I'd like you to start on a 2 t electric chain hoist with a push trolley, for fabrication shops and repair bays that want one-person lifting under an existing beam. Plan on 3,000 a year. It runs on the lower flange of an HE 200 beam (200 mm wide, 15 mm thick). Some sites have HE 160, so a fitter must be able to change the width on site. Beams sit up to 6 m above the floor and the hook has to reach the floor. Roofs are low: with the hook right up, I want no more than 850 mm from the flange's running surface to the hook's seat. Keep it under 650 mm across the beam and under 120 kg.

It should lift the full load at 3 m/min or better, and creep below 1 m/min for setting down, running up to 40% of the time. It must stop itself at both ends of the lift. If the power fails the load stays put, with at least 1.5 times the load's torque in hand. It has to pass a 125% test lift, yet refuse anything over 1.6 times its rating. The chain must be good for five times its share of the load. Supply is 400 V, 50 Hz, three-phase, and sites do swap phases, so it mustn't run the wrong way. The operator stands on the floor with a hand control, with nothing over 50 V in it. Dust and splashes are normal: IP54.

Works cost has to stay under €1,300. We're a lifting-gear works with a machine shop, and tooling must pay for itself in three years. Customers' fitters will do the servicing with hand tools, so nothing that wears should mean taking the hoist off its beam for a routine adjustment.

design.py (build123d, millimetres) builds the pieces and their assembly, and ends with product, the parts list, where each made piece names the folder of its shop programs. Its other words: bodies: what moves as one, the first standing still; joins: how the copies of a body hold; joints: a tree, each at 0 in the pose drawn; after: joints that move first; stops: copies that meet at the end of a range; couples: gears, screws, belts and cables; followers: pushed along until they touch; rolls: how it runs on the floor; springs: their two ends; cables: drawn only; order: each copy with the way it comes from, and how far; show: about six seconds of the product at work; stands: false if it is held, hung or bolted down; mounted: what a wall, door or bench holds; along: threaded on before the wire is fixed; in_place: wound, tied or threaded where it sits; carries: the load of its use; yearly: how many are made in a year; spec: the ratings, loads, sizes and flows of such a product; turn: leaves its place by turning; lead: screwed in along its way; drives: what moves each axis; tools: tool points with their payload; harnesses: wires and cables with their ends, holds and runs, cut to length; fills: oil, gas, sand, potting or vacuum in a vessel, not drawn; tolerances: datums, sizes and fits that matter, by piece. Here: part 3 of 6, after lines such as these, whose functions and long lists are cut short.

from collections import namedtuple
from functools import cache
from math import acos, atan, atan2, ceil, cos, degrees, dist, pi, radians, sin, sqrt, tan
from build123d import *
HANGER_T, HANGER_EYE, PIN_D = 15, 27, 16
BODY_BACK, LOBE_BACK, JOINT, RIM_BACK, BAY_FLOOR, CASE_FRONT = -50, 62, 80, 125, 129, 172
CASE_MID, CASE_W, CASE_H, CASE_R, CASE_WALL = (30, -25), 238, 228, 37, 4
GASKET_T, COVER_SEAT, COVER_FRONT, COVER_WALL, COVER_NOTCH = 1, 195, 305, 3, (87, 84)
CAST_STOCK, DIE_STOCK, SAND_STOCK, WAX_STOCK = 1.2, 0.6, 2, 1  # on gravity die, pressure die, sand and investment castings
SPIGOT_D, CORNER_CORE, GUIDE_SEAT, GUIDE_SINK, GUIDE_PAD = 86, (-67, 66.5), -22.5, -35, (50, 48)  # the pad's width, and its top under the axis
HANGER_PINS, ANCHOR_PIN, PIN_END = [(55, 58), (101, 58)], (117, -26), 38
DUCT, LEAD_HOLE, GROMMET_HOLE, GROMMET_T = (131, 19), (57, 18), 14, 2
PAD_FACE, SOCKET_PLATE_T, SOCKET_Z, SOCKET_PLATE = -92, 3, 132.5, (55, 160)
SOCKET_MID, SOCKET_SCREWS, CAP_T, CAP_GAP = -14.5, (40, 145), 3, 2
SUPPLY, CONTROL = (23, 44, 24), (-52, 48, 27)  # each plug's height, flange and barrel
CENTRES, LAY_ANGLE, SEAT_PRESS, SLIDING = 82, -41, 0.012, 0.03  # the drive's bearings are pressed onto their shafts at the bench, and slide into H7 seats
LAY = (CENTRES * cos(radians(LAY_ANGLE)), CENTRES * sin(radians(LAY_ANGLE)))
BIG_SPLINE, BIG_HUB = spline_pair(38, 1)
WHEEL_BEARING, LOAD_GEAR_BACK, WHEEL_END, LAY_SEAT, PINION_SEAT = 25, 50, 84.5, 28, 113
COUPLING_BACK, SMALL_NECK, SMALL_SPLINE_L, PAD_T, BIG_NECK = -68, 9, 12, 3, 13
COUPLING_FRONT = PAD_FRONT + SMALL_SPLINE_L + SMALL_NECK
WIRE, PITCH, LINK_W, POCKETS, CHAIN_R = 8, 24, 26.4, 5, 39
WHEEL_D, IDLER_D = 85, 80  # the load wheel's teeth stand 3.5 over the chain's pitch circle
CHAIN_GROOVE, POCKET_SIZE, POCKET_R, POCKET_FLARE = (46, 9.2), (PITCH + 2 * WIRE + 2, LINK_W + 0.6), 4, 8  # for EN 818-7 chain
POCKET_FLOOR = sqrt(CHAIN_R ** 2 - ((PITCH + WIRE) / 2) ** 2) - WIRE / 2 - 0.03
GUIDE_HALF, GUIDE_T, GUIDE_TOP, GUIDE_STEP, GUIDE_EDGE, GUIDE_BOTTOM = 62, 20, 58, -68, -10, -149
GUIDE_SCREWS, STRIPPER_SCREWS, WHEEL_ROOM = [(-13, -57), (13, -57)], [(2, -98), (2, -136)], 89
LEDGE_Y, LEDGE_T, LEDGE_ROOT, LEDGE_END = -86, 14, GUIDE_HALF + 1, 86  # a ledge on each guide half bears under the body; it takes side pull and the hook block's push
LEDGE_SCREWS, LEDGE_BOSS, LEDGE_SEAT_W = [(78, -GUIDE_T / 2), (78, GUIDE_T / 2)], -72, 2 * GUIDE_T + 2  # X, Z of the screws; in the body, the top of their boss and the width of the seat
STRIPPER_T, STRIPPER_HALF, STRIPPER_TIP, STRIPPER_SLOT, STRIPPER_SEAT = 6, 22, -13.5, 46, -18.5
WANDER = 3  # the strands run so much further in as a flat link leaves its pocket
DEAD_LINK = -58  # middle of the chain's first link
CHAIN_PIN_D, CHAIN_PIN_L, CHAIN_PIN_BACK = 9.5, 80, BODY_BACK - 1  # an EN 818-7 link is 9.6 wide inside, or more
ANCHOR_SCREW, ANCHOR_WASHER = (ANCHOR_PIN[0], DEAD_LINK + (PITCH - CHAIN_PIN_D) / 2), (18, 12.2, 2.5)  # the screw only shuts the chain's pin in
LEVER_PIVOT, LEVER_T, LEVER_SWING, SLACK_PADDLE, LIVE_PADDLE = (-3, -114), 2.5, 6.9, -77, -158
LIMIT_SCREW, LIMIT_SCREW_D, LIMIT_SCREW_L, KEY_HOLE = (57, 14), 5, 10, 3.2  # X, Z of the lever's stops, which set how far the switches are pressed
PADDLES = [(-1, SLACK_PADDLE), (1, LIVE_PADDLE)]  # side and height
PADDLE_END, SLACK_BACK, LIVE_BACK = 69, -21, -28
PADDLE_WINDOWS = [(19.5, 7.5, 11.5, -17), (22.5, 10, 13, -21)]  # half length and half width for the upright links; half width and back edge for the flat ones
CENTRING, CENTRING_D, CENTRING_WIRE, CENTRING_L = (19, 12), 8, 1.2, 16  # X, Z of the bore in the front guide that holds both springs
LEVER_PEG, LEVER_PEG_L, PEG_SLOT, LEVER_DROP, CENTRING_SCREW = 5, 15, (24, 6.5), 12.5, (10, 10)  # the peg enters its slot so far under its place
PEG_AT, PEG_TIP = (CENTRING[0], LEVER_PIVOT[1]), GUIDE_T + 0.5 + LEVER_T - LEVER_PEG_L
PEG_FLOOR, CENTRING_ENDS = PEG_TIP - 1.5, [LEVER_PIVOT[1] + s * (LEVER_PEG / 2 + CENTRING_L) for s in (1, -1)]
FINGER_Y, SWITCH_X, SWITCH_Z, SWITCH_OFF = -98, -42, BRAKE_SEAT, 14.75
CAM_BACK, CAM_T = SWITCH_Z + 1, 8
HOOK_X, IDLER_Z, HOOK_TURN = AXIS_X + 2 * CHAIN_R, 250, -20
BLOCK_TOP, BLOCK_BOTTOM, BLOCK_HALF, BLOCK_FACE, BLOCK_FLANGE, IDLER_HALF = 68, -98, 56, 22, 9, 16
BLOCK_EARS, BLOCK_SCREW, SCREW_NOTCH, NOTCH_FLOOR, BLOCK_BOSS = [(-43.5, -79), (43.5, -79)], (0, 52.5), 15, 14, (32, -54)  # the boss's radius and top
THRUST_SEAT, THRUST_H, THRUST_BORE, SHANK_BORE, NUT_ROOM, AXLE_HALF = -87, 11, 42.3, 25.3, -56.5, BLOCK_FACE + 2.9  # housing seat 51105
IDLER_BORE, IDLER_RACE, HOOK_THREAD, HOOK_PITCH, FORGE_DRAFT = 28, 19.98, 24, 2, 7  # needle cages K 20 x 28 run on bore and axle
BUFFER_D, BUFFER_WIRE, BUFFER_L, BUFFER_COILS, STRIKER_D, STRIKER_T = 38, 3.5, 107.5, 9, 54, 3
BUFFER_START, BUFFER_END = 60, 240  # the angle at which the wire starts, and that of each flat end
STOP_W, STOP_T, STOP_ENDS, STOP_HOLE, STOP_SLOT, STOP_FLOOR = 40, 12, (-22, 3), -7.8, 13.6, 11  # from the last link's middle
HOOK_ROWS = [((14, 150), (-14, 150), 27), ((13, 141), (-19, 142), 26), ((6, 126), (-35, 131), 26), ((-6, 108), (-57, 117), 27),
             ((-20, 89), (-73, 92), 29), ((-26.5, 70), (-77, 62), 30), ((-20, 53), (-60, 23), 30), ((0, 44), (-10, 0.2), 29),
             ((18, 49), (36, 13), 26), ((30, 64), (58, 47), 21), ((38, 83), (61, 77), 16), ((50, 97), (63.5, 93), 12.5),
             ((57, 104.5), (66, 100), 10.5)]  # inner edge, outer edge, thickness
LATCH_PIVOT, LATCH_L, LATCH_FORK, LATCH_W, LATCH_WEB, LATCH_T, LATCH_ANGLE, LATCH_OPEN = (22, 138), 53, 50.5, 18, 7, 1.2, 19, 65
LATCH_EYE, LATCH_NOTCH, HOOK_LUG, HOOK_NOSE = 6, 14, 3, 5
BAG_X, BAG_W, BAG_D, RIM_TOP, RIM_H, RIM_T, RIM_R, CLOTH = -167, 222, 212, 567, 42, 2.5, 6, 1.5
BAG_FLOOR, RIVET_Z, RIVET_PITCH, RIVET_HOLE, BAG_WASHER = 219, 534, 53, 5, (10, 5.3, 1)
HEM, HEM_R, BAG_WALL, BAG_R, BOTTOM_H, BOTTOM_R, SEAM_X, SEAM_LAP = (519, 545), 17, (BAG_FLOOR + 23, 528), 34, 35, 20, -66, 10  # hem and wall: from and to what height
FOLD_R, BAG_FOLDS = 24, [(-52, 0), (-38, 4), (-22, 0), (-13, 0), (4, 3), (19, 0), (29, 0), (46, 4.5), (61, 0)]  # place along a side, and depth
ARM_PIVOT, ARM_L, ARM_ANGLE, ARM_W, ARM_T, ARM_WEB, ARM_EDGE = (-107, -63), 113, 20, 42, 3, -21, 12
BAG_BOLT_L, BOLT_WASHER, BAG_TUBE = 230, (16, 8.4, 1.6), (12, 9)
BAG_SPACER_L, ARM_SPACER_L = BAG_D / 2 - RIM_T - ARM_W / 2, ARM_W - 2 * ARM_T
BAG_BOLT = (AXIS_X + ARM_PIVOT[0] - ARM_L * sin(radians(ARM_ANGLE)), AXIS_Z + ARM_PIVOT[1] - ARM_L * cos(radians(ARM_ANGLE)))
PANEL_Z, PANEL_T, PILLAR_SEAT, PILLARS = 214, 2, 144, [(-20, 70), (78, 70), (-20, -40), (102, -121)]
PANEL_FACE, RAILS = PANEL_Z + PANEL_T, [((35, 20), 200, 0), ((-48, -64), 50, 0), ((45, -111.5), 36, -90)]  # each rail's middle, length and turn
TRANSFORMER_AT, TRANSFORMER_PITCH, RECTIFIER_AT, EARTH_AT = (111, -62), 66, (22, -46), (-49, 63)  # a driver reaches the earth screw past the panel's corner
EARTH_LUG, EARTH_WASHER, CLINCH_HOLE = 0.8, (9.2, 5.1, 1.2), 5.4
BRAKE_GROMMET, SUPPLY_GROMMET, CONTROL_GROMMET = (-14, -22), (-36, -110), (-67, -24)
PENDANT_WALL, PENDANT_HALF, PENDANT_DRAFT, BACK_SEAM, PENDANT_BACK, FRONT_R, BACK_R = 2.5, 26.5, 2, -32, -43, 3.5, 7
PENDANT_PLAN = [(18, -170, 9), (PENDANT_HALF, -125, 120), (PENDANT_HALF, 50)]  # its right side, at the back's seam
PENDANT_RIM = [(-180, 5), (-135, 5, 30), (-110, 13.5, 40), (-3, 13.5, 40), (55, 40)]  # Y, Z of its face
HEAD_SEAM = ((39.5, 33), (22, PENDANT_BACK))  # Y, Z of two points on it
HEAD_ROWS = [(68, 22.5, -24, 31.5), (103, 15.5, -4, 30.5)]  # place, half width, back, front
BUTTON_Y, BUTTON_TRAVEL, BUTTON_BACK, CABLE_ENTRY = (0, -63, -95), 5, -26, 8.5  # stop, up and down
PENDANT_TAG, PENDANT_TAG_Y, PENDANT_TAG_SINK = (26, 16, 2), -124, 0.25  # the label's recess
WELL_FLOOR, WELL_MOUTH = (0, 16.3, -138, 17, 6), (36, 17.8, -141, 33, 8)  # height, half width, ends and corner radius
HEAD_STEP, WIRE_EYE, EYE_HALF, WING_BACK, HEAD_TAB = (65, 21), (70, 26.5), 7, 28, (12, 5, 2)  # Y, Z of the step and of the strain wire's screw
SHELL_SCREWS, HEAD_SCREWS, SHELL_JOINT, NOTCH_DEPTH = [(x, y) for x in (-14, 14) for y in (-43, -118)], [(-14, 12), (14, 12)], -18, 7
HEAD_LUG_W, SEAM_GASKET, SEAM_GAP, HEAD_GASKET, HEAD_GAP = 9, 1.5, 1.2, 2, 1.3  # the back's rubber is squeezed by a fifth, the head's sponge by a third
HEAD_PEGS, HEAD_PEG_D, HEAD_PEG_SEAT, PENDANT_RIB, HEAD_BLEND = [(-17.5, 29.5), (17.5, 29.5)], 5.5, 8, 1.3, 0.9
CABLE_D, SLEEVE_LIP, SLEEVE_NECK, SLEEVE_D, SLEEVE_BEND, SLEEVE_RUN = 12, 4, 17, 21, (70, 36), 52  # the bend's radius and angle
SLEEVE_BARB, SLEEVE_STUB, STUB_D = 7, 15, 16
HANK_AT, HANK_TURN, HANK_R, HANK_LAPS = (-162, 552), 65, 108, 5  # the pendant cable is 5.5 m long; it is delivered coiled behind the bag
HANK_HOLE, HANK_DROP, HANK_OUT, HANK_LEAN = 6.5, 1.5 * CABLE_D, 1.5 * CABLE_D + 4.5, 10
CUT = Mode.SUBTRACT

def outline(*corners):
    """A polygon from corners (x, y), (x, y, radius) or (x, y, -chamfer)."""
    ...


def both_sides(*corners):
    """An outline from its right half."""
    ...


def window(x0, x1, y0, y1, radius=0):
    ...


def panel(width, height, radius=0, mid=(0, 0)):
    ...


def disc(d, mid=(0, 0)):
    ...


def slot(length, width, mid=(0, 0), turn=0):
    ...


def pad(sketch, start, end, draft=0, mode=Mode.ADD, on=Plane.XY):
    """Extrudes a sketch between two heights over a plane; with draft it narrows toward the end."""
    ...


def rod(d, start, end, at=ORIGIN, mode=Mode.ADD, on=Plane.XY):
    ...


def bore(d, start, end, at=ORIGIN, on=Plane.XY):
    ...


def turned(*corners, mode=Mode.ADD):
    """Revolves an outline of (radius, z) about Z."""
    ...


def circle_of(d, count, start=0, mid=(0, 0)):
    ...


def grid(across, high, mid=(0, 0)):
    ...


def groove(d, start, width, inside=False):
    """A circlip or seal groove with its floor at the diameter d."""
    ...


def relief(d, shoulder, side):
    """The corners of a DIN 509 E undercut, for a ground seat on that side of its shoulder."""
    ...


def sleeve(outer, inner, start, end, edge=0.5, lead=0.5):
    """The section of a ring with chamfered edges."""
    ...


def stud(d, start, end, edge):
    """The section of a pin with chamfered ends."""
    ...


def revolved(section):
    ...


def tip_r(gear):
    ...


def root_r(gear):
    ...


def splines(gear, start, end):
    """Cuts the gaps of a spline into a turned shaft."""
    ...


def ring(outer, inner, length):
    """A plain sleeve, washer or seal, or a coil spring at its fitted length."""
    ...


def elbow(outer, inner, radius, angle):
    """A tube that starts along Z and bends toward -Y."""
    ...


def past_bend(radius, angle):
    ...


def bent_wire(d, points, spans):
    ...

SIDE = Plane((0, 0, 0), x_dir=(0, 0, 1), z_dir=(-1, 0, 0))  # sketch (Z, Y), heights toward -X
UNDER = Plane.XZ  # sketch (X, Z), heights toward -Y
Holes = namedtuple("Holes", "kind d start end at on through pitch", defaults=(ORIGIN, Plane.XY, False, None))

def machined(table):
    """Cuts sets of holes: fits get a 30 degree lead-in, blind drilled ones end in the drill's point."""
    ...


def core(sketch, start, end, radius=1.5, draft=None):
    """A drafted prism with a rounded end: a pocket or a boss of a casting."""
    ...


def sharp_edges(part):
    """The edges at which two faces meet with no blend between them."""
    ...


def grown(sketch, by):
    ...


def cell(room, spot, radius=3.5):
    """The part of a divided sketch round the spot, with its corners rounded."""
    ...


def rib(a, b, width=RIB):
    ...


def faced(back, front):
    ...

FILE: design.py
# ---------------------------------------------------------------- chain path
def chain_pockets():
    """Flat links lie in the pockets, upright ones in the groove. The first pocket looks along X."""
    turned((CHAIN_GROOVE[0] / 2, -CHAIN_GROOVE[1] / 2, 2), (WHEEL_D, -CHAIN_GROOVE[1] / 2), (WHEEL_D, CHAIN_GROOVE[1] / 2), (CHAIN_GROOVE[0] / 2, CHAIN_GROOVE[1] / 2, 2), mode=CUT)
    flare = 2 * 14 * tan(radians(POCKET_FLARE))
    pocket = core(slot(POCKET_SIZE[0] + flare, POCKET_SIZE[1] + flare), POCKET_FLOOR + 14, POCKET_FLOOR, POCKET_R, POCKET_FLARE)
    add([Rot(0, 0, 360 * k / POCKETS) * Plane.YZ.location * pocket for k in range(POCKETS)], mode=CUT)


WHEEL_BACK_END, WHEEL_BORE, WHEEL_GROOVE = -WHEEL_BEARING - 15, 17, (36, JOINT, 1.85)  # DIN 471 38
LOAD_WHEEL = [  # shaft seats 6008
    (13, WHEEL_BACK_END, -1), ((40 + SEAT_PRESS) / 2, WHEEL_BACK_END, -1), *relief(40 + SEAT_PRESS, -WHEEL_BEARING, -1), (24, -WHEEL_BEARING, -0.5),
    (24, 1 - GUIDE_T, 2), (WHEEL_D / 2, 1 - GUIDE_T, -1), (WHEEL_D / 2, GUIDE_T - 1, -1), (24, GUIDE_T - 1, 2), (24, WHEEL_BEARING, -0.5), *relief(40 + SEAT_PRESS, WHEEL_BEARING, 1),
    ((40 + SEAT_PRESS) / 2, LOAD_GEAR_BACK - 1.5), (19.5, LOAD_GEAR_BACK), (root_r(BIG_SPLINE) - 0.2, LOAD_GEAR_BACK, 0.8), (root_r(BIG_SPLINE) - 0.2, LOAD_GEAR_BACK + BIG_NECK - 3),
    (tip_r(BIG_SPLINE), LOAD_GEAR_BACK + BIG_NECK), (tip_r(BIG_SPLINE), WHEEL_END, -0.8), (13, WHEEL_END, -0.6), (13, WHEEL_END - 7.5, 0.5), (WHEEL_BORE / 2, WHEEL_END - 7.5),
    (WHEEL_BORE / 2, COUPLING_FRONT + 3), (13, COUPLING_FRONT + 3, 0.8)]


def make_load_wheel():
    with BuildPart() as part:
        turned(*LOAD_WHEEL)
        groove(*WHEEL_GROOVE)
        chain_pockets()
        splines(BIG_SPLINE, LOAD_GEAR_BACK + 2, WHEEL_END)
    return part.part


def chain_ways(joint, side, *strands, wander=0):
    """Sinks half of the upright links' way round that side of a wheel into a joint face, and half of each strand's cruciform way: its X, and from and to in Y."""
    ways = [core(cell(disc(2 * CHAIN_R + LINK_W + 3) & window(-WHEEL_D, WHEEL_D, -12 * side, WHEEL_D * side), (0, 0)), joint, WIRE / 2 + 1, 1, 2)]
    for x, start, end in strands:
        ways += [core(window(x - half - wander * (x > 0), x + half + wander * (x < 0), start, end, 2), joint, depth, 1, 2) for half, depth in ((LINK_W / 2 + 1.3, WIRE / 2 + 1.2), (WIRE / 2 + 1.5, LINK_W / 2 + 1))]
    add(ways, mode=CUT)


def ledge_holes(spot):
    seat = LEDGE_T - LEDGE_Y
    return {"ledge screw's seat": Holes("recess", 11, seat + SAND_STOCK, seat, [spot], UNDER), "ledge screw": Holes("drill", 6.6, seat, -LEDGE_Y, [spot], UNDER, True)}


FRONT_GUIDE_HOLES = {
    **ledge_holes(LEDGE_SCREWS[1]),
    "screws": Holes("tap", 6, 0, GUIDE_T, GUIDE_SCREWS + STRIPPER_SCREWS, through=True),
    "limit shaft": Holes("drill", 10, 0, GUIDE_T, [LEVER_PIVOT], through=True),  # clear of it: it runs in body and gear case
    "slack stop": Holes("tap", LIMIT_SCREW_D, -GUIDE_STEP, -GUIDE_STEP - LIMIT_SCREW_L - 1, [(-LIMIT_SCREW[0], LIMIT_SCREW[1])], UNDER),
    "live stop": Holes("tap", LIMIT_SCREW_D, -GUIDE_BOTTOM, -GUIDE_BOTTOM - LIMIT_SCREW_L - 1, [LIMIT_SCREW], UNDER),
    "centring screw": Holes("tap", CENTRING_SCREW[0], -GUIDE_BOTTOM, -CENTRING_ENDS[1] - 2.5, [CENTRING], UNDER),
    "springs' bore": Holes("recess", CENTRING_D + 0.4, -GUIDE_BOTTOM, -CENTRING_ENDS[0], [CENTRING], UNDER)}
REAR_GUIDE_HOLES = {
    **ledge_holes(LEDGE_SCREWS[0]),
    "screw holes": Holes("drill", 6.6, 0, GUIDE_SEAT, GUIDE_SCREWS + STRIPPER_SCREWS, through=True),
    "screw seats": Holes("recess", 11, -GUIDE_T, STRIPPER_SEAT, STRIPPER_SCREWS)}


@cache
def guide_casting(rear):
    low, high = LEDGE_Y - LEDGE_T - SAND_STOCK, LEDGE_Y + SAND_STOCK
    with BuildPart() as part:
        pad(outline((-GUIDE_HALF, GUIDE_STEP, 2), (GUIDE_EDGE, GUIDE_STEP, 3), (GUIDE_EDGE, GUIDE_BOTTOM, 3), (GUIDE_HALF, GUIDE_BOTTOM, 2),
                    (GUIDE_HALF, low, 3), (LEDGE_END, low, 3), (LEDGE_END, high, 3), (GUIDE_HALF, high, 3),
                    (GUIDE_HALF, GUIDE_TOP, GUIDE_TOP), (-GUIDE_HALF, GUIDE_TOP, GUIDE_TOP)), GUIDE_T, -SAND_STOCK, 1.2)
        # rooms for wheel and chain, and the pad on which the guide is screwed to the body
        pad(disc(WHEEL_ROOM + 1.2), -SAND_STOCK, GUIDE_T, 1.5, CUT)
        chain_ways(-SAND_STOCK, 1, (-CHAIN_R, GUIDE_STEP - 5, 0), (CHAIN_R, GUIDE_BOTTOM - 5, 0), wander=WANDER)
        if rear:
            pad(window(-GUIDE_PAD[0] / 2, GUIDE_PAD[0] / 2, GUIDE_STEP + 1, -GUIDE_PAD[1], 3), GUIDE_T, SAND_STOCK - GUIDE_SEAT, 3)
            mirror(about=Plane.XY, mode=Mode.REPLACE)
    return part.part


def guide_half(side, holes):
    with BuildPart() as part:
        add(guide_casting(side < 0))
        faced(*sorted((0, -side * GUIDE_SEAT)))
        pad(window(-STRIPPER_SLOT / 2, STRIPPER_SLOT / 2, GUIDE_BOTTOM, 0), -STRIPPER_T / 2, STRIPPER_T / 2, mode=CUT)
        pad(window(LEDGE_ROOT, LEDGE_END + 1, LEDGE_Y, 0), -GUIDE_T, GUIDE_T, mode=CUT)
        machined(holes)
    return part.part


def peg_slot():
    return slot(*PEG_SLOT, (PEG_AT[0], PEG_AT[1] - LEVER_DROP - 4 + PEG_SLOT[0] / 2), 90)


def make_front_chain_guide():
    with BuildPart() as part:
        add(guide_half(1, FRONT_GUIDE_HOLES))
        pad(peg_slot(), PEG_FLOOR, GUIDE_T, mode=CUT)
    return part.part


def make_rear_chain_guide():
    return guide_half(-1, REAR_GUIDE_HOLES)


def make_stripper():
    """Its horns reach under the upright links in the wheel's groove, and its flanks lead them out along the strands, clear of the cast ways."""
    half, foot, step = STRIPPER_HALF, GUIDE_BOTTOM + 0.5, GUIDE_STEP + 0.5
    with BuildPart() as part:
        pad(outline((half, STRIPPER_TIP, 1), (-half, STRIPPER_TIP, 1), (-half, step, 4), (GUIDE_EDGE, step, 3), (GUIDE_EDGE, foot, 3), (half, foot, 6)), -STRIPPER_T / 2, STRIPPER_T / 2)
        bore(CHAIN_GROOVE[0] + 2, -STRIPPER_T, STRIPPER_T)
        bore(6.6, -STRIPPER_T, STRIPPER_T, GUIDE_SCREWS + STRIPPER_SCREWS)
    return part.part


ANCHOR_HALF, ANCHOR_FOOT, ANCHOR_TOP = 20, DEAD_LINK - 8, ANCHOR_PIN[1] + 18
ANCHOR_SLOTS = [(0, DEAD_LINK + 21), (90, DEAD_LINK - 3)]  # turn and floor, for the first and the second link
ANCHOR_HOLES = {
    "load pin": Holes("ream", PIN_D, -GUIDE_T, GUIDE_T, [ANCHOR_PIN], through=True),
    "chain pin": Holes("drill", CHAIN_PIN_D + 0.2, -GUIDE_T, GUIDE_T, [ANCHOR_SCREW], through=True)}
CHAIN_PIN, CHAIN_PIN_HOLES = stud(CHAIN_PIN_D, 0, CHAIN_PIN_L, 0.8), {"puller thread": Holes("tap", 5, 0, 8)}


def make_chain_pin():
    with BuildPart() as part:  # plain where it carries the chain's dead end
        turned(*CHAIN_PIN)
        machined(CHAIN_PIN_HOLES)
    return part.part


def make_chain_anchor():
    with BuildPart() as part:
        pad(panel(2 * ANCHOR_HALF, 2 * GUIDE_T, 1.5, (ANCHOR_PIN[0], 0)), -ANCHOR_TOP, -ANCHOR_FOOT, on=UNDER)
        for turn, floor in ANCHOR_SLOTS:
            pad(slot(LINK_W + 2, WIRE + 2, (ANCHOR_PIN[0], 0), turn), -floor, -ANCHOR_FOOT, mode=CUT, on=UNDER)
        machined(ANCHOR_HOLES)
    return part.part


def lever_hole(stock=0):
    """It is broached to the shaft's flat."""
    return disc(8 - 2 * stock) & window(-5, 5, -5, LIMIT_FLAT[0] + SLIDING - stock)


LEVER_HOLES = {f"key hole {k}": Holes("drill", KEY_HOLE, LEVER_T - y, -y, [(s * LIMIT_SCREW[0], LIMIT_SCREW[1])], UNDER, True) for k, (s, y) in enumerate(PADDLES, 1)}


def paddle_window(length, width, arm, back):
    """It runs out through the paddle's bend, so that a swinging chain bears on the guide alone. The striker meets its four inner corners."""
    return both_sides((arm, back, 3), (arm, -width, 2), (length, -width, 3), (length, width, 3), (arm, width, 2), (arm, 2 * GUIDE_T))


def bent_limit_lever(stock=0):
    inner, outer, lip = GUIDE_T + 0.5, GUIDE_T + 0.5 + LEVER_T, GUIDE_EDGE + 1.5
    with BuildPart() as part:
        pad(outline((-PADDLE_END, SLACK_PADDLE - 6), (-16, SLACK_PADDLE - 6), (-16, -90, 3), (26, -102, 8), (PADDLE_END, -138, 8), (PADDLE_END, LIVE_PADDLE + 4),
                    (lip + 6, LIVE_PADDLE + 4), (lip + 6, -140, 3), (-16, -122, 8), (-28, -100, 8), (-PADDLE_END, -90, 3)), inner, outer)
        low = SLACK_PADDLE - LEVER_T
        pad(outline((outer, SLACK_PADDLE - 6), (outer, SLACK_PADDLE, 2 * LEVER_T), (SLACK_BACK, SLACK_PADDLE), (SLACK_BACK, low), (inner, low, LEVER_T),
                    (inner, SLACK_PADDLE - 6)), 16, PADDLE_END, on=SIDE)
        low = LIVE_PADDLE - LEVER_T
        pad(outline((outer, LIVE_PADDLE + 4), (outer, low, 2 * LEVER_T), (LIVE_BACK, low), (LIVE_BACK, LIVE_PADDLE), (inner, LIVE_PADDLE, LEVER_T),
                    (inner, LIVE_PADDLE + 4)), -PADDLE_END, -lip - 6, on=SIDE)
        pad(outline((lip + 6, LIVE_PADDLE), (lip, LIVE_PADDLE, 2 * LEVER_T), (lip, low - 10), (lip + LEVER_T, low - 10),
                    (lip + LEVER_T, low, LEVER_T), (lip + 6, low)), LIVE_BACK, GUIDE_T - 5)  # stiffening lip
        for (s, paddle), sizes in zip(PADDLES, PADDLE_WINDOWS):
            middle = LEVER_T / 2 - paddle
            pad(Pos(s * CHAIN_R, 0) * paddle_window(*sizes), middle - 2 * LEVER_T, middle + 2 * LEVER_T, mode=CUT, on=UNDER)
        gap = CENTRING_SCREW[0] / 2 + 1  # the lower centring spring and its screw go in through this corner
        pad(window(CENTRING[0] - gap, CHAIN_R, CENTRING[1] - gap, 2 * GUIDE_T, 3), -low - 2.5 * LEVER_T, -low, mode=CUT, on=UNDER)
        pad(panel(LEVER_PEG + 0.2, LEVER_PEG + 0.2, 0, PEG_AT), inner, outer, mode=CUT)
        pad(Pos(*LEVER_PIVOT) * lever_hole(stock), inner, outer, mode=CUT)
    return part.part


def make_limit_lever():
    with BuildPart() as part:
        add(bent_limit_lever())
        machined(LEVER_HOLES)  # the stops are set through them
    return part.part


def make_lever_peg():
    with BuildPart() as part:  # it stands between the two centring springs, level with the lever's shaft
        pad(panel(LEVER_PEG, LEVER_PEG), 0, LEVER_PEG_L)
    return part.part


def swung_paddle(side, paddle):
    """The height at which a lifted paddle meets the outer edge of its stop."""
    (x, y), swing = LEVER_PIVOT, radians(LEVER_SWING)
    return y + (paddle - y) / cos(swing) + (LIMIT_SCREW[0] + LIMIT_SCREW_D / 2 - side * x) * tan(swing)

LIMIT_SHAFT, LIMIT_GROOVE, LIMIT_FLAT = stud(7.95, 6, SWITCH_Z + 13, 0.5), (6, LOBE_BACK - 0.95, 0.75), (2.9, GUIDE_T + 0.5 + LEVER_T)  # DIN 6799 6; the flat's height and end
CAM_PIN = {"spring pin": Holes("drill", 3, 8, -8, [(0, SWITCH_Z + 5)], Plane.YZ, True)}


def make_limit_shaft():
    with BuildPart() as part:
        turned(*LIMIT_SHAFT)
        pad(window(-5, 5, LIMIT_FLAT[0], 5), 0, LIMIT_FLAT[1], mode=CUT)
        groove(*LIMIT_GROOVE)
        machined(CAM_PIN)
    return part.part


def cam_outline():
    y = FINGER_Y - LEVER_PIVOT[1]
    return (disc(16) + outline((3, 0), (-3, y + 2, 4), (-37, y + 2, 1), (-37, y - 2, 1), (-10, y - 2, 2), (-6, 0))).face()


def make_limit_cam():
    with BuildPart() as part:
        pad(cam_outline(), CAM_BACK, CAM_BACK + CAM_T)
        bore(8, CAM_BACK, CAM_BACK + CAM_T)
        machined(CAM_PIN)
    return part.part


def make_centring_spring():
    return ring(CENTRING_D, CENTRING_D - 2 * CENTRING_WIRE, CENTRING_L)


BUFFER_FOOT = BUFFER_WIRE / 2 - 0.35
BUFFER_PITCH = (BUFFER_L - 2 * BUFFER_FOOT) / BUFFER_COILS


def make_buffer_spring():
    height = lambda angle: BUFFER_FOOT + BUFFER_PITCH * min(max(angle - BUFFER_END, 0) / 360, BUFFER_COILS)
    angles = range(0, 360 * BUFFER_COILS + 2 * BUFFER_END + 1, 30)
    with BuildPart() as part:  # its ends lie flat, and are ground
        add(bent_wire(BUFFER_WIRE, [(*circle_of(BUFFER_D - BUFFER_WIRE, 1, angle + BUFFER_START)[0], height(angle)) for angle in angles], BUFFER_COILS + 2))
        pad(panel(2 * BUFFER_D, 2 * BUFFER_D), 0, BUFFER_L, mode=Mode.INTERSECT)
    return part.part


def striker(d):
    with BuildPart() as part:
        rod(d, 0, STRIKER_T)
        for turn in (0, 90):
            pad(slot(LINK_W + 2, WIRE + 2, turn=turn), 0, STRIKER_T, mode=CUT)
    return part.part


def make_striker_disc():
    return striker(STRIKER_D)


def make_slack_striker():
    return striker(BUFFER_D)  # it passes the bag's rim and the lever's side


STOP_HOLES = {"screw hole": Holes("drill", 8.5, STOP_FLOOR, WIRE / 2, [(0, STOP_HOLE)], through=True)}


def make_chain_stop():
    with BuildPart() as part:  # two of them are bolted through the last link; the slot holds the nut
        pad(window(-STOP_W / 2, STOP_W / 2, *STOP_ENDS), WIRE / 2, WIRE / 2 + STOP_T)
        pad(window(-STOP_SLOT / 2, STOP_SLOT / 2, *STOP_ENDS), STOP_FLOOR, WIRE / 2 + STOP_T, mode=CUT)
        machined(STOP_HOLES)
    return part.part


# ---------------------------------------------------------------- hook block
@cache
def block_casting():
    joint, (boss, boss_top) = -WAX_STOCK, BLOCK_BOSS
    with BuildPart() as part:
        pad(both_sides((26, -90), (58, -90, 11), (45, -52, 40), (BLOCK_HALF, -18, 50), (BLOCK_HALF, BLOCK_TOP, 3)), joint, BLOCK_FLANGE)
        fillet(part.edges().group_by(Axis.Z)[-1], 1.5)
        pad(both_sides((22, -62), (22, -44, 8), (49, -26, 36), (49, BLOCK_TOP, 5)), joint, BLOCK_FACE)
        fillet(part.edges().group_by(Axis.Z)[-1], 3)
        revolve(outline((0, BLOCK_BOTTOM), (boss, BLOCK_BOTTOM, 4), (boss, boss_top, 4), (0, boss_top)), Axis.Y)
        split(bisect_by=Plane.XY.offset(joint))
        turned((0, BLOCK_FACE), (27, BLOCK_FACE), (24, BLOCK_FACE + 3, 2), (14, BLOCK_FACE + 3, 1.5), (12, BLOCK_FACE + 6, 1.5), (0, BLOCK_FACE + 6))
        add(core(rib(BLOCK_SCREW, (0, BLOCK_TOP + 5), SCREW_NOTCH + 1), BLOCK_FACE + 1, NOTCH_FLOOR, 1, 2), mode=CUT)
        # rooms for idler, chain and the hook's bearing
        add(core(cell(disc(WHEEL_ROOM + 1) & window(-IDLER_D, IDLER_D, -IDLER_D, IDLER_D / 2 + 1.5), (0, 0), 20), joint, IDLER_HALF + 0.5, 1.5, 0.5), mode=CUT)
        chain_ways(joint, -1, *[(x, 0, BLOCK_TOP + 5) for x in (-CHAIN_R, CHAIN_R)])
        bore(THRUST_BORE, -NUT_ROOM, -THRUST_SEAT - THRUST_H, on=UNDER)
        thrust_seat(WAX_STOCK)
    return part.part


def thrust_seat(stock=0):
    bore(THRUST_BORE - 2 * stock, -THRUST_SEAT - THRUST_H, -THRUST_SEAT - stock, on=UNDER)
    bore(SHANK_BORE - 2 * stock, -THRUST_SEAT - stock, -BLOCK_BOTTOM, on=UNDER)


def block_holes(kind, d):
    return {"axle seat": Holes("recess", 20, IDLER_HALF, BLOCK_FACE + 3), "axle end": Holes("drill", 14, BLOCK_FACE + 3, BLOCK_FACE + 6, through=True),
            "ear screws": Holes(kind, d, 0, BLOCK_FLANGE, BLOCK_EARS, through=True), "top screw": Holes(kind, d, 0, NOTCH_FLOOR, [BLOCK_SCREW], through=True)}


FRONT_BLOCK_HOLES, REAR_BLOCK_HOLES = block_holes("drill", 8.5), block_holes("tap", 8)


def block_half(holes):
    with BuildPart() as part:
        add(block_casting())
        split(bisect_by=Plane.XY)
        thrust_seat()
        machined(holes)
    return part.part


def make_front_block_half():
    return block_half(FRONT_BLOCK_HOLES)


def make_rear_block_half():
    return block_half(REAR_BLOCK_HOLES)


IDLER = sleeve(IDLER_D, IDLER_BORE, -IDLER_HALF, IDLER_HALF, 1)
IDLER_AXLE = stud(IDLER_RACE, -AXLE_HALF, AXLE_HALF, 0.5)
GREASE_WAYS = {
    "long way": Holes("drill", 3, -AXLE_HALF, 2),
    "nipple": Holes("tap", 6, -AXLE_HALF, 8 - AXLE_HALF),
    "cross way": Holes("drill", 3, IDLER_RACE / 2, 0, on=Plane.YZ)}  # it opens beside the loaded side of the race


def make_idler():
    with BuildPart() as part:
        turned(*IDLER)
        chain_pockets()
    return part.part


def make_idler_axle():
    with BuildPart() as part:
        turned(*IDLER_AXLE)
        machined(GREASE_WAYS)
    return part.part


NUT_BOTTOM, NUT_H, HOOK_NECK = IDLER_Z + THRUST_SEAT + THRUST_H, 19, HOOK_ROWS[0][0][1]
HOOK_TOP, HOOK_NUT = NUT_BOTTOM + NUT_H, sleeve(40, HOOK_THREAD, 0, NUT_H)
HOOK_SHANK = [(0, HOOK_NECK + 0.3), (16, HOOK_NECK + 0.3), ((25 + SEAT_PRESS) / 2, HOOK_NECK + 0.3, 1.5), ((25 + SEAT_PRESS) / 2, NUT_BOTTOM - 1), (HOOK_THREAD / 2, NUT_BOTTOM - 0.5),
              (HOOK_THREAD / 2, HOOK_TOP, -1.5), (0, HOOK_TOP)]  # shaft seat 51105
NUT_PIN, NUT_SLOTS, NUT_SLOT_W, NUT_SLOT_FLOOR = 13.5, (30, 90, 150), 5, 10.5  # a slot meets the pin's hole at each sixth of a turn
HOOK_HOLES = {"spring pin": Holes("drill", 4, HOOK_THREAD / 2, -HOOK_THREAD / 2, [(0, NUT_BOTTOM + NUT_PIN)], Plane.XZ, True), "latch rivet": Holes("drill", 4.1, HOOK_LUG, -HOOK_LUG, [LATCH_PIVOT], Plane.XZ, True)}


def hook_section(inner, outer, thickness, nose=0):
    """It has draft both ways from the dies' parting. Nose is the angle round the hook's rounded tip."""
    a, b, size = Vector(inner[0], 0, inner[1]), Vector(outer[0], 0, outer[1]), cos(radians(nose))
    half, side = size * dist(inner, outer) / 2, size * thickness / 2
    flat, radius = half - side * tan(radians(FORGE_DRAFT)), 0.8 * min(side, half)
    plane = Plane((a + b) / 2, x_dir=a - b, z_dir=(a - b).cross(Vector(0, 1, 0))).offset(-HOOK_NOSE * sin(radians(nose)))
    return plane * both_sides((flat, -side, radius), (half, 0), (flat, side, radius)).face()


@cache
def hook_forging():
    with BuildPart() as part:
        loft([hook_section(*row) for row in HOOK_ROWS] + [hook_section(*HOOK_ROWS[-1], angle) for angle in (35, 58, 76)])
        extrude(hook_section(*HOOK_ROWS[0]), HOOK_TOP + 5 - HOOK_NECK, (0, 0, 1))
        pad(outline((-15, HOOK_TOP + 1), (0, HOOK_TOP + 3), (15, HOOK_TOP + 1), (15, HOOK_TOP + 6), (-15, HOOK_TOP + 6)), -20, 20, mode=CUT, on=Plane.YZ)
        for side in (-HOOK_LUG, HOOK_LUG):
            pad(rib((0, LATCH_PIVOT[1]), LATCH_PIVOT, 2 * LATCH_EYE - 1), 0, side, FORGE_DRAFT, on=Plane.XZ)
    return part.part


def make_hook():
    with BuildPart() as part:
        add(hook_forging())
        turned(*HOOK_SHANK[1:], (0, HOOK_TOP + 5), (HOOK_SHANK[1][0], HOOK_TOP + 5), mode=CUT)
        machined(HOOK_HOLES)
    return part.part


def make_hook_nut():
    with BuildPart() as part:
        turned(*HOOK_NUT)
        for turn in NUT_SLOTS:
            pad(Rot(0, 0, turn) * panel(2 * HOOK_THREAD, NUT_SLOT_W), NUT_SLOT_FLOOR, NUT_H, mode=CUT)
    return part.part


def make_latch():
    half, web, eye = LATCH_W / 2, LATCH_WEB, LATCH_EYE
    with BuildPart() as part:  # hangs along -Y from its pivot
        pad(outline((-eye, -half), (web, -half, 2 * LATCH_T), (web, half, 2 * LATCH_T), (-eye, half), (-eye, half - LATCH_T), (web - LATCH_T, half - LATCH_T, LATCH_T),
                    (web - LATCH_T, LATCH_T - half, LATCH_T), (-eye, LATCH_T - half)), -eye, LATCH_L, on=UNDER)
        pad(outline((web, eye), (-eye, eye, eye - 0.5), (-eye, -3, eye - 0.5), (3.2, -18, 6), (3.2, -LATCH_L), (web, -LATCH_L)), -half, half, mode=Mode.INTERSECT)
        bore(4, -half, half)
        bore(LATCH_NOTCH, 0, web, [(-LATCH_NOTCH / 2 - LATCH_FORK, 0)], on=Plane.YZ)  # the fork straddles the hook's tip
    return part.part


LATCH_COIL_D, LATCH_WIRE, LATCH_WIND, LATCH_COIL_Z, LEG_L = 5.8, 0.7, (8, 1910), (7.4, 3.4), (-17.5, 15.7)
LATCH_PITCH = 360 * (LATCH_COIL_Z[0] - LATCH_COIL_Z[1]) / (LATCH_WIND[1] - LATCH_WIND[0])
COIL_ENDS = [Rot(0, 0, angle) * Pos(LATCH_COIL_D / 2, 0, z) * Rot(-90, 0, 0) for angle, z in zip(LATCH_WIND, LATCH_COIL_Z)]
LATCH_LEGS = [tuple((end * Pos(0, 0, length)).position) for end, length in zip(COIL_ENDS, LEG_L)]


def make_latch_spring():
    top, foot = LATCH_COIL_Z
    coil = Rot(0, 0, LATCH_WIND[1]) * Pos(0, 0, foot) * Edge.make_helix(LATCH_PITCH, top - foot, LATCH_COIL_D / 2, lefthand=True)
    with BuildPart() as part:
        with BuildSketch(Plane(COIL_ENDS[1])):
            Circle(LATCH_WIRE / 2)
        sweep(path=coil, is_frenet=True)
        for end, length in zip(part.faces().filter_by(GeomType.PLANE).sort_by(Axis.Z, reverse=True), LEG_L):
            extrude(end, abs(length))
    return part.part


# ---------------------------------------------------------------- chain bag
BAG_RIVETS = [Rot(0, 0, 90 * side) * Pos((BAG_D if side % 2 else BAG_W) / 2, RIVET_PITCH * (k - 1.5), RIVET_Z) * Rot(0, 90, 0) for side in range(4) for k in range(4)]
RIM_HOLES = {**{f"rivet {k}": Holes("drill", RIVET_HOLE, 0.5, -RIM_T - 0.5, on=Plane(place), through=True) for k, place in enumerate(BAG_RIVETS, 1)},
             **{f"bolt {s}": Holes("drill", 8.5, s * (BAG_D / 2 + 0.5), s * (BAG_D / 2 - RIM_T - 0.5), [(BAG_BOLT[0] - BAG_X, BAG_BOLT[1])], Plane.XZ, True) for s in (-1, 1)},
             "hank tie": Holes("drill", HANK_HOLE, -BAG_D / 2 - 0.5, RIM_T + 0.5 - BAG_D / 2, [(HANK_AT[0] - BAG_X, HANK_AT[1])], Plane.XZ, True)}


def make_bag_rim():
    with BuildPart() as part:
        pad(panel(BAG_W, BAG_D, RIM_R), RIM_TOP - RIM_H, RIM_TOP)
        pad(panel(BAG_W - 2 * RIM_T, BAG_D - 2 * RIM_T, RIM_R - RIM_T), RIM_TOP - RIM_H, RIM_TOP, mode=CUT)
        machined(RIM_HOLES)
    return part.part


def bag_line(inset, radius, folds=()):
    """The outside of a cloth that runs round the bag, so far inside the rim. It has no folds where the chain drops."""
    corners = []
    for side in range(4):
        out, along = [size / 2 - RIM_T - inset for size in ((BAG_D, BAG_W) if side % 2 else (BAG_W, BAG_D))]
        spots = [(out - depth, place, FOLD_R) for place, depth in folds if side] + [(out, along, radius)]
        corners += [(*tuple(Vector(x, y).rotate(Axis.Z, 90 * side))[:2], r) for x, y, r in spots]
    return outline(*corners)


def make_bag_hem():
    line = bag_line(0, HEM_R)
    with BuildPart() as part:  # a band of webbing, whose ends meet at the back
        pad(line - grown(line, -CLOTH) - window(-0.25, 0.25, 0, BAG_D), *HEM)
        for place in BAG_RIVETS:
            bore(RIVET_HOLE, -RIM_T, -RIM_T - CLOTH, on=Plane(place))
    return part.part


def make_chain_bag():
    line = bag_line(CLOTH, BAG_R, BAG_FOLDS)
    seam = Pos(SEAM_X, RIM_T + CLOTH - BAG_D / 2)
    with BuildPart() as part:  # one strip, whose ends turn inward and are sewn together
        pad(line - grown(line, -CLOTH) - seam * panel(5 * CLOTH, 4 * CLOTH), *BAG_WALL)
        for s in (-1, 1):
            near, far, end = s * 0.25, s * (CLOTH + 0.25), s * 2.5 * CLOTH
            pad(seam * outline((end, 0), (near, 0, 2 * CLOTH), (near, SEAM_LAP), (far, SEAM_LAP), (far, CLOTH, CLOTH), (end, CLOTH)), *BAG_WALL)
    return part.part


def bag_dish(cloth, height=BOTTOM_H):
    with BuildPart() as part:
        pad(grown(bag_line(CLOTH, BAG_R, BAG_FOLDS), cloth), BAG_FLOOR + CLOTH - cloth, BAG_FLOOR + height)
        fillet(part.edges().group_by(Axis.Z)[0], BOTTOM_R + cloth)
    return part.part


def make_bag_bottom():
    with BuildPart() as part:  # it laps over the wall's foot
        add(bag_dish(CLOTH))
        add(bag_dish(0), mode=CUT)
    return part.part


def make_bag_arm():
    half = ARM_W / 2
    with BuildPart() as part:  # hangs along -Y from its upper bolt
        pad(outline((ARM_EDGE, -half), (ARM_WEB, -half, 2 * ARM_T), (ARM_WEB, half, 2 * ARM_T), (ARM_EDGE, half), (ARM_EDGE, half - ARM_T),
                    (ARM_WEB + ARM_T, half - ARM_T, ARM_T), (ARM_WEB + ARM_T, ARM_T - half, ARM_T), (ARM_EDGE, ARM_T - half)), -10, ARM_L + 12, on=UNDER)
        bore(8.5, -half, half, [(0, 0), (0, -ARM_L)])
    return part.part


def make_bag_spacer():
    return ring(*BAG_TUBE, BAG_SPACER_L)


def make_arm_spacer():
    return ring(*BAG_TUBE, ARM_SPACER_L)  # the bag's bolt clamps through it


# ---------------------------------------------------------------- sockets and panel
def flange_screws(plug):
    return circle_of(plug[1] - 7, 3, 90)


SOCKET_HOLES = {"socket screws": Holes("tap", 3, SOCKET_PLATE_T, 0, [(x, y + plug[0] - SOCKET_MID) for plug in (SUPPLY, CONTROL) for x, y in flange_screws(plug)], through=True)}


def socket_plate_outline():
    with BuildSketch() as shape:
        RectangleRounded(*SOCKET_PLATE, 6)
        with Locations(*grid(*SOCKET_SCREWS)):
            Circle(2.75, mode=CUT)
        add([disc(barrel + 0.5, (0, y - SOCKET_MID)) for y, _, barrel in (SUPPLY, CONTROL)], mode=CUT)
    return shape.face()


def make_socket_plate():
    with BuildPart() as part:
        pad(socket_plate_outline(), 0, SOCKET_PLATE_T)
        machined(SOCKET_HOLES)
    return part.part


def make_socket_gasket():
    with BuildPart() as part:
        pad(socket_plate_outline(), 0, GASKET_T)
    return part.part


def socket_cap(plug):
    """The socket's gasket, with the dust cap that hangs on it by a strap."""
    _, flange, barrel = plug
    back, reach = flange / 2 + CAP_GAP, 24
    with BuildPart() as part:
        rod(flange + 2, 0, CAP_T)
        pad(outline((-barrel / 2, 0), (-back - 2, 0, 4), (-back - 2, reach), (-back, reach), (-back, 2, 2), (-barrel / 2, 2)), -flange / 2 + 8, flange / 2 - 8, on=UNDER)
        rod(flange - 3, back, back + 10, [(reach, 0)], on=SIDE)
        bore(barrel + 5, back, back + 8, [(reach, 0)], on=SIDE)
        bore(barrel + 0.5, 0, CAP_T)
        bore(3.4, 0, CAP_T, flange_screws(plug))
    return part.part


def make_supply_socket_cap():
    return socket_cap(SUPPLY)


def make_control_socket_cap():
    return socket_cap(CONTROL)


RAIL_SCREWS = [spot for middle, length, turn in RAILS for spot in circle_of(length - 10, 2, turn, middle)]
TRANSFORMER_SCREWS = circle_of(TRANSFORMER_PITCH, 2, 90, TRANSFORMER_AT)
DEVICE_SCREWS = [*RAIL_SCREWS, *TRANSFORMER_SCREWS, RECTIFIER_AT]
PANEL_HOLES = {"clinch nuts": Holes("drill", CLINCH_HOLE, PANEL_T, 0, DEVICE_SCREWS, through=True)}


def panel_outline():
    with BuildSketch() as shape:
        add(Pos(*CASE_MID) * both_sides((79, -108, 3), (79, -78, 12), (109, -78, 3), (109, 78, 3), (60, 78, 3), (60, 103, 3)))
        add(disc(44, LAY), mode=CUT)  # the clutch nut is set through it
        add([disc(10, BRAKE_GROMMET), disc(GROMMET_HOLE, SUPPLY_GROMMET), disc(GROMMET_HOLE, CONTROL_GROMMET), *[disc(5.5, spot) for spot in PILLARS]], mode=CUT)
    return shape.face()


def make_control_panel():
    with BuildPart() as part:
        pad(panel_outline(), 0, PANEL_T)
        machined(PANEL_HOLES)
    return part.part


# ---------------------------------------------------------------- pendant
CASE_END = Plane((0, *HEAD_SEAM[0]), x_dir=(1, 0, 0), z_dir=(0, HEAD_SEAM[1][1] - HEAD_SEAM[0][1], HEAD_SEAM[0][0] - HEAD_SEAM[1][0]))  # looks toward the foot
HEAD_FACE = CASE_END.offset(-HEAD_GAP)


@cache
def pendant_case(wall=0):
    """Front and back as one, up to the head; with wall, the room in them."""
    plan, side = both_sides(*PENDANT_PLAN), outline(*PENDANT_RIM, *[(PENDANT_RIM[k][0], 2 * PENDANT_BACK) for k in (-1, 0)])
    with BuildPart() as part:
        for end in (PENDANT_RIM[-1][1], PENDANT_BACK + wall):
            pad(grown(plan, -wall), BACK_SEAM, end, PENDANT_DRAFT)
        pad(grown(side, -wall), -2 * PENDANT_HALF, 2 * PENDANT_HALF, mode=Mode.INTERSECT, on=Plane.YZ)
        fillet([edge for edge in part.edges() if edge.bounding_box().min.Z > 0], FRONT_R - wall)
        fillet(part.edges().group_by(Axis.Z)[0], BACK_R - wall)
        split(bisect_by=CASE_END)
    return part.part


def button_well(wall=0):
    """Its rim guards the buttons."""
    with BuildPart() as well:
        loft([Pos(0, 0, z - wall) * window(-half - wall, half + wall, low - wall, high + wall, radius + wall) for z, half, low, high, radius in (WELL_FLOOR, WELL_MOUTH)], ruled=True)
        fillet(well.edges().group_by(Axis.Z)[0], 1 + wall / 2)
    return well.part


def head_ribs():
    """They tie the bosses and pegs on which the case hangs to its walls, over their whole height"""
    top, ribs = HEAD_SEAM[0][1], []
    for spots, tip, reaches in ((HEAD_SCREWS, SHELL_JOINT + 0.5, ((11, 10), (11, -10))), (HEAD_PEGS, HEAD_PEG_SEAT + 0.3, ((8, -6), (-3, -7)))):
        width = PENDANT_RIB + 2 * (top - tip) * tan(radians(0.55))
        ribs += [core(rib((x, y), (x + s * out, y + along), width), top, tip, 0.3, 0.55) for s, (x, y) in zip((-1, 1), spots) for out, along in reaches]
    return ribs + [core(disc(HEAD_PEG_D + 0.5, spot), top, HEAD_PEG_SEAT - PENDANT_WALL - 0.7, 0.6, 0.55) for spot in HEAD_PEGS]


def make_pendant_front():
    with BuildPart() as part:
        add(pendant_case())
        add(button_well(), mode=CUT)
        fillet(part.edges(Select.NEW), 1.5)
        add(pendant_case(PENDANT_WALL) - button_well(PENDANT_WALL) - head_ribs(), mode=CUT)
        split(bisect_by=Plane.XY.offset(BACK_SEAM))
        for spot in SHELL_SCREWS + HEAD_SCREWS:  # screw bosses
            pad(disc(7, spot), -0.5, SHELL_JOINT, 0.55)
            pad(disc(3, spot), SHELL_JOINT, -PENDANT_WALL, 0.55, CUT)
        for spot in HEAD_PEGS:
            pad(disc(2, spot), HEAD_PEG_SEAT - 4, HEAD_PEG_SEAT + 8, 0.55, CUT)
        pad(panel(*PENDANT_TAG, (0, PENDANT_TAG_Y)), 0, -PENDANT_TAG_SINK, 30, CUT)
        bore(22.3, -PENDANT_WALL, 0, [(0, y) for y in BUTTON_Y])  # 22 hole
    return part.part


def screw_notches(wall=0):
    return [core(rib((x, y), (3 * x, y), 9.6 + 2 * wall), PENDANT_BACK - 1, PENDANT_BACK + NOTCH_DEPTH + wall, 0.5 + wall / 2, 1) for x, y in SHELL_SCREWS]


def make_pendant_back():
    floor = PENDANT_BACK + NOTCH_DEPTH
    with BuildPart() as part:
        add(pendant_case())
        add(pendant_case(PENDANT_WALL) - screw_notches(PENDANT_WALL), mode=CUT)
        split(bisect_by=Plane.XY.offset(BACK_SEAM - SEAM_GAP), keep=Keep.BOTTOM)
        add(screw_notches(), mode=CUT)
        for spot in SHELL_SCREWS:  # the screws' wells
            add(core(disc(12.4, spot), floor + 1.5, SHELL_JOINT, 0.5, 1))
            pad(disc(8.1, spot), floor, SHELL_JOINT - PENDANT_WALL, 1, CUT)
        bore(3.8, SHELL_JOINT - PENDANT_WALL, SHELL_JOINT, SHELL_SCREWS)
    return part.part


def make_back_gasket():
    plan, end = both_sides(*PENDANT_PLAN), CASE_END.intersect(Axis((0, 0, BACK_SEAM - SEAM_GASKET), (0, 1, 0))).Y
    with BuildPart() as part:  # its eyes go over the screws' wells
        extrude(plan - (grown(plan, -PENDANT_WALL) - [rib((x, y), (3 * x, y), 16) for x, y in SHELL_SCREWS]), SEAM_GASKET, (0, 0, 1))
        bore(12.6, 0, SEAM_GASKET, SHELL_SCREWS)
        split(bisect_by=UNDER.offset(-end))
    return part.part


def head_joint(wall=0):
    return pendant_case(wall).faces().filter_by(CASE_END)[0]


def make_head_gasket():
    outside, inside = [CASE_END.to_local_coords(head_joint(wall)) for wall in (0, PENDANT_WALL)]
    y = CASE_END.to_local_coords(CASE_END.offset(-HEAD_GASKET / 2).intersect(Axis((0, 0, SHELL_JOINT - PENDANT_WALL / 2), (0, 1, 0)))).Y
    with BuildPart() as part:  # its ears go over the head's lugs
        extrude(outside - (inside - [window(s * 7, s * 2 * PENDANT_HALF, y - 4, y + 4, 2) for s in (-1, 1)]), HEAD_GASKET, (0, 0, 1))
        for x, _ in HEAD_SCREWS:
            pad(panel(HEAD_LUG_W + 0.8, PENDANT_WALL + 1, 0.5, (x, y)), 0, HEAD_GASKET, mode=CUT)
    return part.part


HEAD_HOLES = {"screw holes": Holes("drill", 3.6, SHELL_JOINT - PENDANT_WALL - 0.5, SHELL_JOINT + 0.5, HEAD_SCREWS, through=True),
              "peg holes": Holes("drill", HEAD_PEG_D + 0.2, HEAD_PEG_SEAT + 0.5, HEAD_PEG_SEAT - PENDANT_WALL - 0.5, HEAD_PEGS, through=True),
              "wire screw": Holes("drill", 4.2, EYE_HALF + 1, -EYE_HALF - 1, [WIRE_EYE], Plane.YZ, True)}


def head_section(y, half, back, front, wall):
    widest = back + BACK_SEAM - PENDANT_BACK
    side = lambda z: half - wall - abs(z - widest) * tan(radians(PENDANT_DRAFT))
    return UNDER.offset(-y) * both_sides((side(back + wall), back + wall, BACK_R - wall), (side(widest), widest), (side(front - wall), front - wall, FRONT_R - wall)).face()


@cache
def head_body(wall=0):
    middle, (top, *sizes) = HEAD_ROWS
    with BuildPart() as part:
        loft([Pos(CASE_END.z_dir * -HEAD_GAP) * head_joint(wall), head_section(*middle, wall), head_section(top - wall, *sizes, wall)])
    return part.part


def head_lugs(outward=0):
    """The right side's lugs, which reach from the head into the case; widened outward, the webs that tie them to its wall.
    The front one hooks over its peg as the screw of the rear one draws the slanted seam shut"""
    draft, lugs = 0.55, []
    for (x, y), seat, root in ((HEAD_SCREWS[1], SHELL_JOINT, HEAD_ROWS[0][0] + 10), (HEAD_PEGS[1], HEAD_PEG_SEAT, HEAD_ROWS[1][0] - 2)):
        taper = 2 * (root - y) * tan(radians(draft))
        lugs.append(UNDER * core(panel(HEAD_LUG_W + outward + taper, PENDANT_WALL - 0.1 + taper, 1.2, (x + outward / 2, seat - PENDANT_WALL / 2)), -root, 5 - y, 0.4, draft))
    return lugs


def head_room():
    """The head's inside, rounded wherever walls and webs meet"""
    (step, floor), wall = HEAD_STEP, PENDANT_WALL
    ledge = UNDER * core(window(-40, 40, floor - wall + 0.4, 50), -HEAD_ROWS[-1][0], wall - step, 1, 1)
    rear_web, front_web = head_lugs(PENDANT_HALF)
    with BuildPart() as room:
        add(head_body(wall))
        for solid, radius in ((ledge, HEAD_BLEND), (front_web, wall / 2), (rear_web, wall / 4)):  # more would leave a lump where the rear web runs into the back
            add(solid, mode=CUT)
            fillet([edge for edge in sharp_edges(room.part) if HEAD_FACE.to_local_coords(edge @ 0.5).Z < -0.1], radius)
        split(bisect_by=Plane.YZ)
        mirror(about=Plane.YZ)
    return room.part


def head_moulding():
    (step, floor), wall, (seam, face), (wide, long, high) = HEAD_STEP, PENDANT_WALL, HEAD_SEAM[0], HEAD_TAB
    lugs = [lug.split(HEAD_FACE.offset(-5)) for lug in head_lugs()]
    with BuildPart() as part:
        add(head_body())
        add(UNDER * core(panel(wide, 2 * high, 0.8, (0, face)), 3 - seam, -seam - long, 0.5, 2))
        add(head_room(), mode=CUT)
        split(bisect_by=HEAD_FACE, keep=Keep.BOTTOM)
        add(lugs + [lug.mirror(Plane.YZ) for lug in lugs])
        top = HEAD_ROWS[-1][0] + 1
        pad(window(wall - EYE_HALF, EYE_HALF - wall, floor - 0.6, 50, 1.5), -top, -step, 1, CUT, UNDER)  # the strain wire's eye lies between two ears
        for s in (-1, 1):
            pad(window(s * (EYE_HALF - 0.6), s * 40, floor - 0.6, WING_BACK, 1.5), -top, -step, 1, CUT, UNDER)
            add(core(window(s * (EYE_HALF - 0.15), s * 40, step - 0.3, 2 * WIRE_EYE[0] - step, 0.8), face + 3, floor + 1, 0.3, 1), mode=CUT)
        pad(outline((top, floor - 2), (top - 7, face + 1), (top, face + 1)), -40, 40, mode=CUT, on=Plane.YZ)
        bore(SLEEVE_NECK - 0.1, -top, wall - HEAD_ROWS[-1][0], [(0, CABLE_ENTRY)], on=UNDER)
    return part.part


def make_pendant_head():
    with BuildPart() as part:
        add(head_moulding())
        machined(HEAD_HOLES)
    return part.part


def sleeve_room():
    """The sleeve grips the cable at both ends."""
    wide, top, (radius, angle) = SLEEVE_D - 2 * PENDANT_WALL, Plane(past_bend(*SLEEVE_BEND)), SLEEVE_BEND
    with BuildPart() as room:
        add(past_bend(radius, 2) * elbow(wide, 0, radius, angle - 2))
        rod(wide, 0, SLEEVE_RUN - SLEEVE_LIP, on=top)
        rod(CABLE_D, SLEEVE_RUN - SLEEVE_LIP, SLEEVE_RUN, on=top)
        rod(CABLE_D, -SLEEVE_STUB, SLEEVE_LIP)
    return room.part


def make_cable_sleeve():
    with BuildPart() as part:  # rises along Z from the pendant's head, and bends upright
        add(elbow(SLEEVE_D, 0, *SLEEVE_BEND))
        rod(SLEEVE_D, 0, SLEEVE_RUN, on=Plane(past_bend(*SLEEVE_BEND)))
        turned((0, 0), (SLEEVE_NECK / 2, 0), (SLEEVE_NECK / 2, -PENDANT_WALL), (SLEEVE_NECK / 2 + 1.5, -PENDANT_WALL), (STUB_D / 2, -SLEEVE_BARB),
               (STUB_D / 2, -SLEEVE_STUB), (0, -SLEEVE_STUB))
        add(sleeve_room(), mode=CUT)
    return part.part


# ---------------------------------------------------------------- bought parts
BEARINGS = {6008: (40, 68, 15, 49), 6202: (15, 35, 11, 21.4), 6203: (17, 40, 12, 24.4), 6204: (20, 47, 14, 28.6), 6205: (25, 52, 15, 33.6)}
CAP_HEADS = {6: (10, 5), 8: (13, 6), 12: (18, 10)}  # head, key
HEXAGON_HEADS = {6: (10, 4), 8: (13, 5.3)}
PAN_HEADS = {3: (5.6, 2.4), 3.5: (6.6, 2.9), 4: (8, 3.1), 5: (9.5, 3.7), 6: (12, 4.6)}


def hexagon(flats):
    return outline(*circle_of(flats / cos(pi / 6), 6))


def raceway(r, width):
    """The inner ring's groove, or the balls that run in it and hold the two rings together."""
    return [(r, width / 2 - 2.5), (r - 1.5, width / 2, 3), (r, width / 2 + 2.5)]


@cache
def inner_ring(number):
    d, _, width, between = BEARINGS[number]
    return revolved([(d / 2, 0, -0.5), (between / 2, 0), *raceway(between / 2, width), (between / 2, width), (d / 2, width, -0.5)])
